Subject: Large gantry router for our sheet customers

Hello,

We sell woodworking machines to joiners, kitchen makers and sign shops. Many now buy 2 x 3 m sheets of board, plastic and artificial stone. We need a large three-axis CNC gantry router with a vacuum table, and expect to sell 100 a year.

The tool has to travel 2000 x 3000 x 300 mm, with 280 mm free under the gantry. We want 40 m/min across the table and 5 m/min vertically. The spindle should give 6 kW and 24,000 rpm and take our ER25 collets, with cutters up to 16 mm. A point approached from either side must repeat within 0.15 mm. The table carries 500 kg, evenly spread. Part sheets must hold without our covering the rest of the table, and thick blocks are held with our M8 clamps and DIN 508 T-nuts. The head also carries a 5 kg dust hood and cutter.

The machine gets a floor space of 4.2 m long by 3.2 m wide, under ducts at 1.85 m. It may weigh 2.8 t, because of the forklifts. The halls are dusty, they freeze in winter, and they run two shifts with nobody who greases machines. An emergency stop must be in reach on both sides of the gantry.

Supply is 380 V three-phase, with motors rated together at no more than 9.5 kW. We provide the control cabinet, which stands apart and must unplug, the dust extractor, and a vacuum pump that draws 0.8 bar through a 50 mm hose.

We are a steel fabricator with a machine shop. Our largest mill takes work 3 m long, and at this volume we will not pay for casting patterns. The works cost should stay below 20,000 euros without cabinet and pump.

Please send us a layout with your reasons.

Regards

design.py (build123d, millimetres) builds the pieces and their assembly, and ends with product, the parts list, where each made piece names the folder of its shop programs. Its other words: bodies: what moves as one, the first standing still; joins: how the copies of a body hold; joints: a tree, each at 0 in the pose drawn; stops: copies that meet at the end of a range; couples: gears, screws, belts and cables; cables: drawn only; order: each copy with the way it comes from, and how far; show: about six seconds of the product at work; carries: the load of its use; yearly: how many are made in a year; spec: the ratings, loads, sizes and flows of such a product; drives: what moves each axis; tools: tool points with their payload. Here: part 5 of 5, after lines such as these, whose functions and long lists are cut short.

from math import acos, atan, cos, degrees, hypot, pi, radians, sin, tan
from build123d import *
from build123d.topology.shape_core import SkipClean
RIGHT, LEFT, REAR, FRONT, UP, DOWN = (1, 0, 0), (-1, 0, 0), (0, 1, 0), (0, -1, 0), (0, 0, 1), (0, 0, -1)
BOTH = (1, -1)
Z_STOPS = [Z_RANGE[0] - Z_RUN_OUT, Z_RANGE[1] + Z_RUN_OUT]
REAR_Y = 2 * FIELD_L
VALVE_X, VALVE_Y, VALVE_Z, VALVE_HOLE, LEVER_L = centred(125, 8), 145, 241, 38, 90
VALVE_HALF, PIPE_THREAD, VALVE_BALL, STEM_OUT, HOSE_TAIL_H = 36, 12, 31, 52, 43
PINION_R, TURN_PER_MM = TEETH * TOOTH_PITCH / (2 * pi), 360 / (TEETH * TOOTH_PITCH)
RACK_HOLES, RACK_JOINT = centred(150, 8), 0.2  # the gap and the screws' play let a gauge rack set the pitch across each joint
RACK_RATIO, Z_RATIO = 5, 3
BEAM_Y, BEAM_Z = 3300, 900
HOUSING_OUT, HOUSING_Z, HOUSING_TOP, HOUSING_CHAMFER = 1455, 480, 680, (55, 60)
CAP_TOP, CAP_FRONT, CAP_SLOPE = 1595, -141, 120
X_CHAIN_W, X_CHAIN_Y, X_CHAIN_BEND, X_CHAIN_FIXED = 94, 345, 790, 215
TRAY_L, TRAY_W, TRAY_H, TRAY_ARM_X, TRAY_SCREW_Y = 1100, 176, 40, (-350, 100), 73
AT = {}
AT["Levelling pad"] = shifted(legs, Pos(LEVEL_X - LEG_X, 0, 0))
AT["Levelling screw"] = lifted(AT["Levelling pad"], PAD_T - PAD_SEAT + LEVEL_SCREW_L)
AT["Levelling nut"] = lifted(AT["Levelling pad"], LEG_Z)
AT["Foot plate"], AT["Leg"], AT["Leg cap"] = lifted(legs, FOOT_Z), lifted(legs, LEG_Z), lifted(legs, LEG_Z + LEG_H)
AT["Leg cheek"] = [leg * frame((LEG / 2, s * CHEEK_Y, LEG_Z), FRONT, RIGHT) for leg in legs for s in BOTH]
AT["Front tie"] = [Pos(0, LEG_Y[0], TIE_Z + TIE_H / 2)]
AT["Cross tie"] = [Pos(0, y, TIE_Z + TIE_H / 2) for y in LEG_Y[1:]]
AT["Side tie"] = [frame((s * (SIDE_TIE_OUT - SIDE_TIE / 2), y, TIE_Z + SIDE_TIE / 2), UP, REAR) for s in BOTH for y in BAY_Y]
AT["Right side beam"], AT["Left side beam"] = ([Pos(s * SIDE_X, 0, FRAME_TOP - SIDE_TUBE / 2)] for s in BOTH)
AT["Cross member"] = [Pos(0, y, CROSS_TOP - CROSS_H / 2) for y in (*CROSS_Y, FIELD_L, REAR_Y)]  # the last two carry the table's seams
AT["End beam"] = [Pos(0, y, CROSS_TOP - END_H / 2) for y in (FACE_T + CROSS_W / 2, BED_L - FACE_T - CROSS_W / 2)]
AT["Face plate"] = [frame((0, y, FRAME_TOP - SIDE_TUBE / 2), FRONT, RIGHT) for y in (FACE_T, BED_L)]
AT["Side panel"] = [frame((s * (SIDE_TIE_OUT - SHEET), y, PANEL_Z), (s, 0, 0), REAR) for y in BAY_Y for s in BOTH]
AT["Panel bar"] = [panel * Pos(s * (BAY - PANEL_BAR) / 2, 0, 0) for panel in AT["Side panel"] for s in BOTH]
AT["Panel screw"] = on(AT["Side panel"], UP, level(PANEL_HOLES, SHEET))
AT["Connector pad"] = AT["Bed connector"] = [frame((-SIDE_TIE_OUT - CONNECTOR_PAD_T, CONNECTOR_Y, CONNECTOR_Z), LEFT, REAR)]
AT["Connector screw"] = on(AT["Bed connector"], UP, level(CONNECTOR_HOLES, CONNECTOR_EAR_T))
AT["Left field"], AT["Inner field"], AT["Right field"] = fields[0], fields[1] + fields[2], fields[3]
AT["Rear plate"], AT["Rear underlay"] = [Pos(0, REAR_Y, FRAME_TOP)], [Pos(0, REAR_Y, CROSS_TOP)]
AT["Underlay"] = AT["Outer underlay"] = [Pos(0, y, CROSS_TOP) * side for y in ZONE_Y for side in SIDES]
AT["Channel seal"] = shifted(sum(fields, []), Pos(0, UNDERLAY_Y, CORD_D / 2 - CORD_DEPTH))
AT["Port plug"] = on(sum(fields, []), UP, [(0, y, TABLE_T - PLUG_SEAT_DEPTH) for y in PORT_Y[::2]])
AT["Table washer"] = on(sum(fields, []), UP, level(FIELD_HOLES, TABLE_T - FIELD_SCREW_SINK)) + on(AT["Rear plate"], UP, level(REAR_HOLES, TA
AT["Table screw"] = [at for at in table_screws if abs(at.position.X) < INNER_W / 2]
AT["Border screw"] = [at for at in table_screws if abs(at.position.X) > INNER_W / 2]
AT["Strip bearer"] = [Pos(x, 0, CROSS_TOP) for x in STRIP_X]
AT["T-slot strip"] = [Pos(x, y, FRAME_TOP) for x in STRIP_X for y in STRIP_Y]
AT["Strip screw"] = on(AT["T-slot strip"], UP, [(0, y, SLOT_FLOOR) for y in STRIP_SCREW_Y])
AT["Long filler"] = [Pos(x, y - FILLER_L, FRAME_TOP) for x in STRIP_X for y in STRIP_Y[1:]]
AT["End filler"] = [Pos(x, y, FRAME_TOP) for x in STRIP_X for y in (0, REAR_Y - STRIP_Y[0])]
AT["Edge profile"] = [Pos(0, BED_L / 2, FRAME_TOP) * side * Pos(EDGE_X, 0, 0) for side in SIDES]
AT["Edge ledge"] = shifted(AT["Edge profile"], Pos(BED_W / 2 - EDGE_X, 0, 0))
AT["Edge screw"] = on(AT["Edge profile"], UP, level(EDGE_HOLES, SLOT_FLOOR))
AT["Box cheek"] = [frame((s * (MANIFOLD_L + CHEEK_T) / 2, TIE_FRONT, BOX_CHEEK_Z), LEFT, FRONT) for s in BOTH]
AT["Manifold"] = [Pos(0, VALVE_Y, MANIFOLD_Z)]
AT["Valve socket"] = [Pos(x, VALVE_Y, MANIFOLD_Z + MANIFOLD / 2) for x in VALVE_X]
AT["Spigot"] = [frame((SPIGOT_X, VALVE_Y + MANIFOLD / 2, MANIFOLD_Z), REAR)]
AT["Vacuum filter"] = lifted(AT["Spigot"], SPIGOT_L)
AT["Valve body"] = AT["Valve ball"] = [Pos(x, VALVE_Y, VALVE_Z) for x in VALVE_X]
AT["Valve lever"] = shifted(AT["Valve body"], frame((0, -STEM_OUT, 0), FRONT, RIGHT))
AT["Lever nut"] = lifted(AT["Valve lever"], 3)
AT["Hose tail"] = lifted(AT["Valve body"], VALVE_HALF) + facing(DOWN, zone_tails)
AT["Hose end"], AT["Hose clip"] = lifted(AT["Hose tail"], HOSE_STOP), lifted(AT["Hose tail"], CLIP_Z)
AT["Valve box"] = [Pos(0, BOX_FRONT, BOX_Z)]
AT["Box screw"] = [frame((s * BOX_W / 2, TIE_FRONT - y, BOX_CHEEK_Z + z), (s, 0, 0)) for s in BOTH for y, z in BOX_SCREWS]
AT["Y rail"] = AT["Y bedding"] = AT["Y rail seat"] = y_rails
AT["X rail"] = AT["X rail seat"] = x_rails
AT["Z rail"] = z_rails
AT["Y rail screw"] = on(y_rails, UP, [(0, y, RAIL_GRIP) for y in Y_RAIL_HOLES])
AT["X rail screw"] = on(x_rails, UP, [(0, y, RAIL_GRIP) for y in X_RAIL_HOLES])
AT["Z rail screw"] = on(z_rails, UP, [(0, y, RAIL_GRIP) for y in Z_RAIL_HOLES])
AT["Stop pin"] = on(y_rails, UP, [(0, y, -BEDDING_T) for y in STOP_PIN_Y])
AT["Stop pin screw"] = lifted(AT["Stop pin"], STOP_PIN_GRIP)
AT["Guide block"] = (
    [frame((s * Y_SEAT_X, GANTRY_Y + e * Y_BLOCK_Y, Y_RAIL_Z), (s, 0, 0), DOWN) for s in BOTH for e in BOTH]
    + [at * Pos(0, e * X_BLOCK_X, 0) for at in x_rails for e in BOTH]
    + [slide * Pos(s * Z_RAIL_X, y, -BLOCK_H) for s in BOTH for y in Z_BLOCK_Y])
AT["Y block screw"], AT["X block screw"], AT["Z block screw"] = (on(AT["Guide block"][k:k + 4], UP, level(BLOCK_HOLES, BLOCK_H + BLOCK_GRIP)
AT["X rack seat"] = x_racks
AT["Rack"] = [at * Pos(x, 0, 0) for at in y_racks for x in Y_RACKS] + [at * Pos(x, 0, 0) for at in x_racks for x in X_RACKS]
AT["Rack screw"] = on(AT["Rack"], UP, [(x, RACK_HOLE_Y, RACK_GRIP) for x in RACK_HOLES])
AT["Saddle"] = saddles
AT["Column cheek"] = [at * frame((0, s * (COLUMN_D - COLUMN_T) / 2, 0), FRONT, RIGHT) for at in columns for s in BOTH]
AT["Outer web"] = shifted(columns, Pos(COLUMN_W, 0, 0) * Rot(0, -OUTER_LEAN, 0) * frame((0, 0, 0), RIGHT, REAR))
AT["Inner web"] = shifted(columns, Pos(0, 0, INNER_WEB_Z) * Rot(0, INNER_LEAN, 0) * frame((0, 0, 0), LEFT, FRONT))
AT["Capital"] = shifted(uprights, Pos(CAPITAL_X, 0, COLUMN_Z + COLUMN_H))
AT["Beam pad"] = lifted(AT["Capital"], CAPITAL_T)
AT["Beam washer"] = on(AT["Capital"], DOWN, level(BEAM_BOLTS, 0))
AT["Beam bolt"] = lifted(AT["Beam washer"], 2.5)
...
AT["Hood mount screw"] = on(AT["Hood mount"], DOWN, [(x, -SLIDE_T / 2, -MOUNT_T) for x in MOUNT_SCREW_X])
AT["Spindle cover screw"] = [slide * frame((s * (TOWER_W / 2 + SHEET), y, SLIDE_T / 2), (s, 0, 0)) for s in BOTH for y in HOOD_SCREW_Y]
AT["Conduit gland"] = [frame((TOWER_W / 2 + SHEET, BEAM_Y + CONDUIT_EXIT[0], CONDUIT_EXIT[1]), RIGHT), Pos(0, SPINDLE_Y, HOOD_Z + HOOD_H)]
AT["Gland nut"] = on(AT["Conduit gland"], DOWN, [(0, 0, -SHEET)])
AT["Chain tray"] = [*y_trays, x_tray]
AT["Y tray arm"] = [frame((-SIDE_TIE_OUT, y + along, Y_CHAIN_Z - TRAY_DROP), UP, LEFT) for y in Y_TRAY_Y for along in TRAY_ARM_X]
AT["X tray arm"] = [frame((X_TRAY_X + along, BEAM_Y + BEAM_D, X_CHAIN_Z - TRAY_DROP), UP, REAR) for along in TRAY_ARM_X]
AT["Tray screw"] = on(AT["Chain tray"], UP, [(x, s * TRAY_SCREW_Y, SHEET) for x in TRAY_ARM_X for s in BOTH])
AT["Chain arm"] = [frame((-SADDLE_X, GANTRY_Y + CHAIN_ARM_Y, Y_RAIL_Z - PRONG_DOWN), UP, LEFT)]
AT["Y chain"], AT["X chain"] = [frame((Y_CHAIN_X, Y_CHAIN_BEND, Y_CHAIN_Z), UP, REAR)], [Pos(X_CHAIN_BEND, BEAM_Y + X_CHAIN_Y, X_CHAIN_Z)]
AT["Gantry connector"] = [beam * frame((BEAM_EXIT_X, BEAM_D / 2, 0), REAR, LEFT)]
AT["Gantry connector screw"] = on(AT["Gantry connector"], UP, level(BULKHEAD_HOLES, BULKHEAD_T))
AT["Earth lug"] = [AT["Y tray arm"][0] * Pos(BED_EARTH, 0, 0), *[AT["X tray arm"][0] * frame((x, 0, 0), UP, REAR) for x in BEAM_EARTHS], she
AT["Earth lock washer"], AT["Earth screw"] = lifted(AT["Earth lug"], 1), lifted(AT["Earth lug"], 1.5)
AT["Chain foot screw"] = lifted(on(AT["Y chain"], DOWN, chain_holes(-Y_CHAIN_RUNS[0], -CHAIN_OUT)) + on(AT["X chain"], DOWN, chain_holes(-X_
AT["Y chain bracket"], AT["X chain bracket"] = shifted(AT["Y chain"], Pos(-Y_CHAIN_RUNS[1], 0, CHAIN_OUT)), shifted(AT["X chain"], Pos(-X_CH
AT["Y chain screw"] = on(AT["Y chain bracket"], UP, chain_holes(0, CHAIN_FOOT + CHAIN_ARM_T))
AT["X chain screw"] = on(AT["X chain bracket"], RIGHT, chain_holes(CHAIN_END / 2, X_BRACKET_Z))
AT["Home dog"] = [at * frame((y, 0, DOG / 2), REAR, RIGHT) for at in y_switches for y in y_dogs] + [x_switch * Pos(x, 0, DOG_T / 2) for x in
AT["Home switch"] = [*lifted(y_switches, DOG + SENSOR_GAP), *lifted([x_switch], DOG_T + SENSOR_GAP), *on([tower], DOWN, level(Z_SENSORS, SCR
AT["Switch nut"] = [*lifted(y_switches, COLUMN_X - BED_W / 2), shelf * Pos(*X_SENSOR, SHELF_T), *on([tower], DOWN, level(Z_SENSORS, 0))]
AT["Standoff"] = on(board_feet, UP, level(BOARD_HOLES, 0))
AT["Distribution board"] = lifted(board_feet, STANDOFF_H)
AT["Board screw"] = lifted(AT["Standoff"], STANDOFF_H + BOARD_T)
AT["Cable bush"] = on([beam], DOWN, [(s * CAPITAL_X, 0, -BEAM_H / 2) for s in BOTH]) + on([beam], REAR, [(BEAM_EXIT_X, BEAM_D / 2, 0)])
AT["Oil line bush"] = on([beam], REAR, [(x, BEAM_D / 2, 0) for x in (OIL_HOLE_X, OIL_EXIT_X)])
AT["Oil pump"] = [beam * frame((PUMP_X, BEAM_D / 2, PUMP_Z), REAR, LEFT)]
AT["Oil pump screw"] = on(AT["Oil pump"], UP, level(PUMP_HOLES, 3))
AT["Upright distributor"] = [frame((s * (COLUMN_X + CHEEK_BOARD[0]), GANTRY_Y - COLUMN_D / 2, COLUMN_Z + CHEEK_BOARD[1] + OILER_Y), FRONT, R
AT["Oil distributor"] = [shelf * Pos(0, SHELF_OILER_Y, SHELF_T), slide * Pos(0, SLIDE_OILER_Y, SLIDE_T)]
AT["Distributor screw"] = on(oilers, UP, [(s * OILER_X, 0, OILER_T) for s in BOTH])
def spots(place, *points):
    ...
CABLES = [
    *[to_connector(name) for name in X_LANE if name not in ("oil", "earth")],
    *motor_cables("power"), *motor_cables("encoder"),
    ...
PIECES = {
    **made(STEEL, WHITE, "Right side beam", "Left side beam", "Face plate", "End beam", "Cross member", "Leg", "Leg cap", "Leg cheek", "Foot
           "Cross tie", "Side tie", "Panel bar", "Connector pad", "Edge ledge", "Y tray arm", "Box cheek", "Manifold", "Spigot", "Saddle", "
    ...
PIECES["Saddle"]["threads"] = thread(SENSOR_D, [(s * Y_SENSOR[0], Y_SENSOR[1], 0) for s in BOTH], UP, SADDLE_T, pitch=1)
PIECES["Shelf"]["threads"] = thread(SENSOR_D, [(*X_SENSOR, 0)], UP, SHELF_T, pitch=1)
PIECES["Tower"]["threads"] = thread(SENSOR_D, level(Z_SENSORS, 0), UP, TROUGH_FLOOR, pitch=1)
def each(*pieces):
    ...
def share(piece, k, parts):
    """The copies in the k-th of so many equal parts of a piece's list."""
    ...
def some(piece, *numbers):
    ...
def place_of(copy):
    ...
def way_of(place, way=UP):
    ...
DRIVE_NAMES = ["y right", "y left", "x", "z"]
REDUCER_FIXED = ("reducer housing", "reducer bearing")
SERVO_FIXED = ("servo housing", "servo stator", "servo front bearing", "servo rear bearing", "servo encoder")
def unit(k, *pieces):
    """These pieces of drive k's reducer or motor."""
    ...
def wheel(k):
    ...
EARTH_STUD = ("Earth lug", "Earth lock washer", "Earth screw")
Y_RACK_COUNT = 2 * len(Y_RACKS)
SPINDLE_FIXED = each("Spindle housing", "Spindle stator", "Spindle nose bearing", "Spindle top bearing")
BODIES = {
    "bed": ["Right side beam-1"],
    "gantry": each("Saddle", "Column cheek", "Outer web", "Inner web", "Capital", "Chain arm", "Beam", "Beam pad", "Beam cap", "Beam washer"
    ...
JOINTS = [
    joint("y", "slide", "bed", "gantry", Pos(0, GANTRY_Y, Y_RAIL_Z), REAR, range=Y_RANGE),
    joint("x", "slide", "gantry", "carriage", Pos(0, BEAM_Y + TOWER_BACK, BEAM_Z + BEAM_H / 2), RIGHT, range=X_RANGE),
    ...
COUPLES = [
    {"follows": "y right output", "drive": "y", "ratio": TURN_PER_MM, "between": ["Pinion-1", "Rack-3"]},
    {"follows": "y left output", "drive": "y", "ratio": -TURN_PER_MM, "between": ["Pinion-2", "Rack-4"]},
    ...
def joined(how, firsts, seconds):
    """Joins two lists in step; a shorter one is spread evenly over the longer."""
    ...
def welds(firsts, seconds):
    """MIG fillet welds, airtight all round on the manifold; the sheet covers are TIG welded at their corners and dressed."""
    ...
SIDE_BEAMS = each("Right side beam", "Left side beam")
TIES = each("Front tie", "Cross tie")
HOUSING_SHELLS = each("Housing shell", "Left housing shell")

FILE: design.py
JOINS = [
    *welds("Leg", "Foot plate"), *welds("Leg cheek", "Leg"), *welds("Leg cheek", "Foot plate"), *welds("Leg cap", "Leg"), *welds("Leg cap", SIDE_BEAMS),
    *welds(TIES * 2, "Leg"), *welds("Side tie", some("Leg", 1, 2, 4, 5)), *welds("Side tie", some("Leg", 2, 3, 5, 6)), *welds("Panel bar", some("Leg", 2, 1, 5, 4, 3, 2, 6, 5)),
    *[w for beam_copy in SIDE_BEAMS for w in welds(each("Cross member", "End beam", "Face plate"), [beam_copy])], *welds("Face plate", "End beam"),
    *welds("Y rail seat", SIDE_BEAMS), *welds("Edge ledge", SIDE_BEAMS), *welds(each("Home dog")[:4], SIDE_BEAMS), *welds("Y tray arm", some("Side tie", 3, 4, 4, 4)),
    *[w for member in each("Cross member") if place_of(member).position.Y <= REAR_Y for w in welds("Strip bearer", [member])], *welds("Connector pad", ["Side tie-3"]),
    *welds("Box cheek", "Front tie"), *welds("Box cheek", "Manifold"), *welds("Valve socket", "Manifold"), *welds("Spigot", "Manifold"), *welds("Spigot", "Front tie"),
    *welds("Column cheek", "Saddle"), *welds("Column cheek", "Outer web"), *welds("Column cheek", "Inner web"), *welds("Column cheek", "Capital"), *welds("Chain arm", ["Saddle-2"]),
    *welds(each("Beam pad", "Beam cap", "X rail seat", "X rack seat", "X tray arm") + share("Home dog", 2, 3), "Beam"),
    *welds("Housing end", HOUSING_SHELLS), *welds("Housing end", "Housing floor"), *welds("Sump end", "Housing floor"),
    *welds("Left cover side", "Motor cover"), *welds("Spindle cover lid", "Spindle cover"),
    *joined("glue", each("Y bedding"), each("Y rail seat")),
    *joined("press", each("Port plug"), each("Left field", "Inner field", "Right field")),
    *joined("press", each("Beam dowel"), ["Capital-1"]), *joined("press", each("Tower dowel", "Tail dowel"), each("Tower")), *joined("press", each("Spindle dowel"), each("Slide")),
    *joined("snap", each("Cable bush", "Oil line bush"), each("Beam")), *joined("press", each("Nut housing dowel"), each("Nut housing")), ["Tail inner ring-1", "Ball screw-1", "press"],
    *joined("glue", each("Long filler"), each("Strip bearer")), *joined("glue", each("End filler"), each("Strip bearer")),
    *joined("glue", each("Z buffer"), each("Tail block", "Head plate")), ["Edge trim-1", "Housing floor-2", "glue"],
    *joined("press", each("Hose end"), each("Hose tail")), *joined("clamp", each("Hose clip"), each("Hose end")),
    *joined("rests", each("Levelling screw"), each("Levelling pad")),
    *[[*unit(k, "reducer sun", "servo rotor"), "clamp"] for k in range(4)],
    ["Edge strip-1", "Column cheek-3", "clamp"], ["Vacuum filter-1", "Spigot-1", "clamp"], ["Cutter-1", "Collet-1", "clamp"],
]


def put(copies, way, travel):
    """One step for copies that come in side by side; a name stands for all its copies."""
    return [{"put": each(copies) if isinstance(copies, str) else copies, "from": list(way), "travel": travel}]


def along_axis(copies, travel=60, way=UP):
    """Each copy comes in along its own axis: one step for each direction."""
    ways = {}
    for copy in each(copies) if isinstance(copies, str) else copies:
        ways.setdefault(tuple(way_of(place_of(copy), way)), []).append(copy)
    return [step for direction, batch in ways.items() for step in put(batch, direction, travel)]


def in_turn(copies, travel, way=UP):
    return [step for copy in (each(copies) if isinstance(copies, str) else copies) for step in along_axis([copy], travel, way)]


def group(name, steps, way, travel):
    return [{"group": name, "steps": steps}, *put(["@" + name], way, travel)]


def frame_steps():
    return [
        *put("Foot plate", UP, 50), *put("Leg", UP, 400), *along_axis("Leg cheek", 100, RIGHT), *put("Leg cap", UP, 50), *put(TIES, UP, 400), *put("Side tie", UP, 400),
        *along_axis("Y tray arm", 100, RIGHT), *along_axis("Connector pad"), *along_axis("Panel bar"), *put("Spigot", REAR, 300), *put("Manifold", FRONT, 100), *put("Valve socket", UP, 30), *put("Box cheek", FRONT, 200),
        *put(SIDE_BEAMS, UP, 250), *put("Cross member", UP, 200), *put("End beam", UP, 200), *put(["Face plate-1"], FRONT, 50), *put(["Face plate-2"], REAR, 50),
        *put("Strip bearer", UP, 50), *along_axis("Y rail seat"), *along_axis(each("Home dog")[:4], 60, FRONT), *along_axis("Edge ledge", 60, RIGHT),
        *put("Levelling nut", UP, 250), *put("Levelling screw", UP, 250)]


def upright_steps(k):
    outward = (BOTH[k], 0, 0)
    return [*put(share("Saddle", k, 2), UP, 50), *put(share("Column cheek", k, 2), outward, 100), *put(share("Inner web", k, 2), UP, 20), *put(share("Outer web", k, 2), outward, 100),
            *put(share("Capital", k, 2), UP, 50), *(put("Chain arm", DOWN, 50) if k else put("Beam dowel", UP, 50)), *along_axis(share("Y buffer", k, 2))]


def drive_steps(k):
    def fit(copies, way, travel):
        return put(copies, way_of(place_of(copies[0]), way), travel)

    reducer_parts, servo_parts = unit(k, *REDUCER_FIXED, "reducer carrier", "reducer sun"), unit(k, *SERVO_FIXED, "servo rotor") + each("Z servo brake") * (k == 3)
    return [*fit(share("Drive plate", k, 4), DOWN, 50), *fit(reducer_parts, UP, 60), *along_axis(share("Reducer screw", k, 4)), *fit(servo_parts, UP, 60), *along_axis(share("Servo screw", k, 4), 150),
            *along_axis(share("Hub screw", k, 4), 70), *fit(share("Drive key", k, 4), REAR, 20), *fit([wheel(k)], DOWN, 40), *along_axis([f"End washer-{k + 1}"]), *along_axis([f"End screw-{k + 1}"]),
            *along_axis(share("Oil brush", k, 3), 30), *along_axis(share("Brush screw", k, 3), 30)]


def jack_steps(k, screws, way):
    return [*along_axis(share("Jack bar", k, 4), 40, way), *along_axis(screws, 50 if k == 3 else 40), *along_axis(share("Jack nut", k, 4), 20), *along_axis(share("Jack screw", k, 4), 45)]


def rack_drive_steps(k):
    return [*group(DRIVE_NAMES[k] + " drive", drive_steps(k), way_of(drives[k], FRONT), 300 if k == 2 else 170), *along_axis(share("Clamp washer", k, 4), 20), *along_axis(share("Clamp screw", k, 3), 45),
            *jack_steps(k, share("Jack bar screw", k, 3), FRONT)]


def housing_steps(k):
    ends = share("Housing end", k, 2)
    return [*put([HOUSING_SHELLS[k]], UP, 50), *put(share("Housing floor", k, 2), DOWN, 50), *put(share("Sump end", k, 2), DOWN, 150),
            *put(ends[:1], (0, BOTH[k], 0), 50), *put(ends[1:], (0, -BOTH[k], 0), 50), *(put("Edge trim", RIGHT, 150) if k else []),
            *along_axis(share("Stop button", k, 2)), {"put": share("Stop contact block", k, 2), "path": [[0, 0, -100], [-250 * BOTH[k], 0, 0]]}]


def x_stop_steps(k):
    return [*along_axis(share("X stop", k, 2)), *along_axis(share("X buffer", k, 2))]


def fitted(*pieces):
    return [step for p in pieces for step in along_axis(p)]


def earth_steps(*numbers):
    return [step for piece in EARTH_STUD for step in along_axis(some(piece, *numbers))]


# The screws of panels, covers and trays come with a locking patch; every other screw on gantry, carriage and slide is set with medium thread locker.
# Pipe threads take sealant, which also holds each valve with its stem to the front.
# Once the machine runs, its spindle is trammed, and then skims and grooves the fields before their plugs go in.
ORDER = [
    *put("Levelling pad", UP, 50), *group("bed frame", frame_steps(), UP, 100),
    {"put": each("Y bedding"), "in_place": "poured"}, *fitted("Y rail", "Y rail screw"),
    *in_turn(each("Rack")[:Y_RACK_COUNT], 60), *along_axis(each("Rack screw")[:Y_RACK_COUNT * len(RACK_HOLES)]),
    *[step for n in range(1, len(VALVE_X) + 1) for step in put([f"Valve body-{n}", f"Valve ball-{n}"], UP, 60)],
    *put(each("Underlay", "Outer underlay", "Rear underlay"), UP, 50), *fitted("Hose tail", "Hose end", "Hose clip"),
    *put("Valve box", FRONT, 200), *fitted("Box screw", "Valve lever", "Lever nut", "Vacuum filter", "Channel seal"),
    *in_turn(each("Left field", "Inner field", "Right field", "Rear plate"), 50), *fitted("Table washer", "Table screw", "Border screw", "T-slot strip", "Strip screw", "Long filler", "End filler"),
    *fitted("Side panel", "Panel screw"),
    *put(some("Chain tray", 1, 2), UP, 60), *along_axis(each("Tray screw")[:8]), *fitted("Bed connector", "Connector screw"),
    *earth_steps(1),
    *put(some("Guide block", 2, 4), REAR, 500), *put(some("Guide block", 1, 3), REAR, 250), *fitted("Stop pin", "Stop pin screw", "Edge profile", "Edge screw"),
    *group("right upright", upright_steps(0), RIGHT, 100), *group("left upright", upright_steps(1), LEFT, 100), *fitted("Y block screw", "Saddle grommet"), *put("Edge strip", DOWN, 20),
    *group("beam", [*put("Beam", UP, 50), *put("Beam pad", DOWN, 50), *fitted("Beam cap", "X rail seat", "X rack seat"), *put(share("Home dog", 2, 3), UP, 50), *put("X tray arm", REAR, 50),
                    *fitted("Cable bush", "Oil line bush")], UP, 100),
    *fitted("Beam washer", "Beam bolt"), *fitted("X rail", "X rail screw"),
    *in_turn(each("Rack")[Y_RACK_COUNT:], 60), *along_axis(each("Rack screw")[Y_RACK_COUNT * len(RACK_HOLES):]),
    *rack_drive_steps(0), *rack_drive_steps(1),
    *put(some("Guide block", 5, 7), RIGHT, 1400), *put(some("Guide block", 6, 8), LEFT, 1400),
    *group("carriage", [*put("Tower", FRONT, 50), *put(some("Tower dowel", 1, 2), REAR, 30), *put(some("Tower dowel", 3, 4), UP, 30), *fitted("Tail dowel"),
                        *along_axis(some("Home switch", 4, 5), 65), *along_axis(some("Switch nut", 4, 5), 45), *put("Shelf", REAR, 50), *put("Rib", REAR, 50), *fitted("Shelf screw", "Rib screw"),
                        *along_axis(["Oil distributor-1"], 30), *along_axis(share("Distributor screw", 2, 4))], FRONT, 450),
    *fitted("X block screw"), *along_axis(some("Home switch", 1, 2, 3), 65), *along_axis(some("Switch nut", 1, 2, 3), 45),
    *fitted("Z rail", "Z rail screw"), *put(some("Guide block", 9, 11), UP, 550), *put(some("Guide block", 10, 12), UP, 350),
    *group("ball screw", [*put(each("Ball screw", "Ball nut"), UP, 50), *put("Nut housing", UP, 430), *fitted("Ball nut screw", "Nut housing dowel"), *put(["Z buffer-1"], DOWN, 60),
                          *put(each("Tail inner ring", "Tail outer ring"), DOWN, 30), *put("Tail block", DOWN, 30)], FRONT, 100), *fitted("Tail screw"),
    *group("head", [*put("Head plate", UP, 50), *put(["Z buffer-2"], DOWN, 30), *jack_steps(3, "Z jack bar screw", DOWN)], UP, 140), *fitted("Head screw"),
    *put(["Thrust inner ring-1", "Thrust outer ring-1"], UP, 90), *put(["Thrust inner ring-2", "Thrust outer ring-2"], UP, 90), *fitted("Locknut", "Bearing retainer", "Retainer screw"),
    *put("Screw key", REAR, 20), *fitted("Screw pulley"), *along_axis(["End washer-5"]), *along_axis(["End screw-5"]),
    *group("z drive", drive_steps(3), REAR, 400), *along_axis(share("Clamp washer", 3, 4), 20), *along_axis("Z clamp screw", 55),
    {"put": ["Belt-1"], "in_place": "wound"},  # an endless belt: it goes on with the screw's pulley, and the jack screw pushes the drive back in its slots to tension it
    *rack_drive_steps(2),
    *fitted("Dust strip", "Dust strip screw", "Slide", "Z block screw", "Nut housing screw", "Spindle dowel", "Tram shim"),
    *put(SPINDLE_FIXED + each("Spindle shaft", "Spindle fan"), FRONT, 150), *fitted("Spindle screw", "Tram cam", "Cam screw"), *put("Collet", DOWN, 40), *put("Collet nut", DOWN, 30), *put("Cutter", DOWN, 62),
    *put("Hood mount", DOWN, 60), *fitted("Hood mount screw"),
    *along_axis(each("Upright distributor") + ["Oil distributor-2"], 30), *along_axis(some("Distributor screw", 1, 2, 3, 4, 7, 8), 30), *fitted("Oil pump", "Oil pump screw", "Gantry connector", "Gantry connector screw"),
    *along_axis("Standoff", 20), *along_axis("Distribution board", 20), *along_axis("Board screw", 15),
    *earth_steps(2, 3, 4), *put(["Chain tray-3"], UP, 60), *along_axis(share("Tray screw", 2, 3)), *put(each("Y chain", "Y chain bracket"), REAR, 1700), *put(each("X chain", "X chain bracket"), RIGHT, 1300),
    *along_axis("Chain foot screw", 20), *along_axis("Y chain screw", 25), *along_axis("X chain screw", 60),
    *group("right housing", housing_steps(0), RIGHT, 350), *group("left housing", housing_steps(1), LEFT, 350), *fitted("Housing screw"),
    *group("right X stop", x_stop_steps(0), UP, 60), *group("left X stop", x_stop_steps(1), UP, 60), *fitted("X stop screw", "Hand hole cover", "Hand hole screw"),
    *group("conduit side", [*put("Right cover side", RIGHT, 50), *along_axis(["Conduit gland-1"]), *along_axis(["Gland nut-1"])], RIGHT, 100), *along_axis(each("Motor cover screw")[:4]),
    *group("motor cover", [*put("Motor cover", UP, 50), *put("Left cover side", LEFT, 50)], UP, 440), *along_axis(each("Motor cover screw")[4:]),
    *group("spindle cover", [*put("Spindle cover", FRONT, 50), *put("Spindle cover lid", UP, 50), *along_axis(["Conduit gland-2"]), *along_axis(["Gland nut-2"])], FRONT, 200),
    *fitted("Spindle cover screw", "Port plug"),
]

SERVO_RATED, SERVO_PEAK, GEAR_EFFICIENCY = 5.4, 14.2, 0.95  # N m
RACK_FORCE = RACK_RATIO * GEAR_EFFICIENCY * 1000 / PINION_R  # N for each N m of the motor
product = {
    "name": "Gantry CNC router 2000 x 3000 with vacuum table",
    "yearly": 100,
    "pieces": PIECES,
    "bodies": BODIES,
    "joins": JOINS,
    "joints": JOINTS,
    "couples": COUPLES,
    "stops": [{"joint": f"valve {n}", "at": at, "between": [f"Valve ball-{n}", f"Valve body-{n}"]} for n in range(1, len(VALVE_X) + 1) for at in (0, 90)]
    + [{"joint": "z", "at": at, "between": ["Ball nut-1", buffer]} for at, buffer in zip(Z_STOPS, each("Z buffer"))],
    "drives": [
        {"joint": "y", "by": unit(0, "servo stator", "servo rotor"), "rated": round(2 * SERVO_RATED * RACK_FORCE), "peak": round(2 * SERVO_PEAK * RACK_FORCE), "speed": 667},
        {"joint": "x", "by": unit(2, "servo stator", "servo rotor"), "rated": round(SERVO_RATED * RACK_FORCE), "peak": round(SERVO_PEAK * RACK_FORCE), "speed": 667},
        {"joint": "z", "by": unit(3, "servo stator", "servo rotor"), "rated": 4000, "peak": 6000, "speed": 83, "brake": True},  # the amplifier limits the torque to what belt and stops bear
        {"joint": "spindle", "by": each("Spindle stator", "Spindle shaft"), "rated": 3.2, "peak": 4.8, "speed": 144000},
    ],
    "tools": [{"on": "Cutter-1", "at": list(AT["Cutter"][0].position), "payload_kg": 5}],
    "cables": CABLES,
    "order": ORDER,
    "carries": [{"on": each("Inner field", "Left field", "Right field"), "newtons": 5000}],
    "show": [
        {"move": {f"valve {n}": 90 for n in range(1, len(VALVE_X) + 1)}, "seconds": 0.5},
        {"move": {"y": -1550, "x": -500, "z": -60, "spindle": 2880}, "seconds": 2.3},
        {"move": {"z": -80, "spindle": 3600}, "seconds": 0.3},
        {"move": {"x": 300, "spindle": 6480}, "seconds": 1.2, "steady": True},
        {"move": {"y": -1150, "spindle": 7920}, "seconds": 0.6, "steady": True},
        {"move": {"x": -100, "spindle": 9360}, "seconds": 0.6, "steady": True},
        {"move": {"z": 0, "spindle": 10800}, "seconds": 1},
    ],
    "spec": {"size": [2 * HOUSING_OUT, BEAM_Y + X_CHAIN_Y + TRAY_W / 2, CAP_TOP], "grams": 2400000, "volts": 380, "watts": 9500,
             "flows": [{"of": "air", "bar": 0.8, "in": spots(AT["Hose tail"][0], (0, 0, HOSE_TAIL_H / 2))[0], "out": spots(AT["Vacuum filter"][0], (0, 0, 225))[0],
                        "open": {"valve 1": 90}, "shut": {"valve 1": 0}, "bore": 18}]},  # the pump draws one zone's air through its valve, the manifold and the filter
}
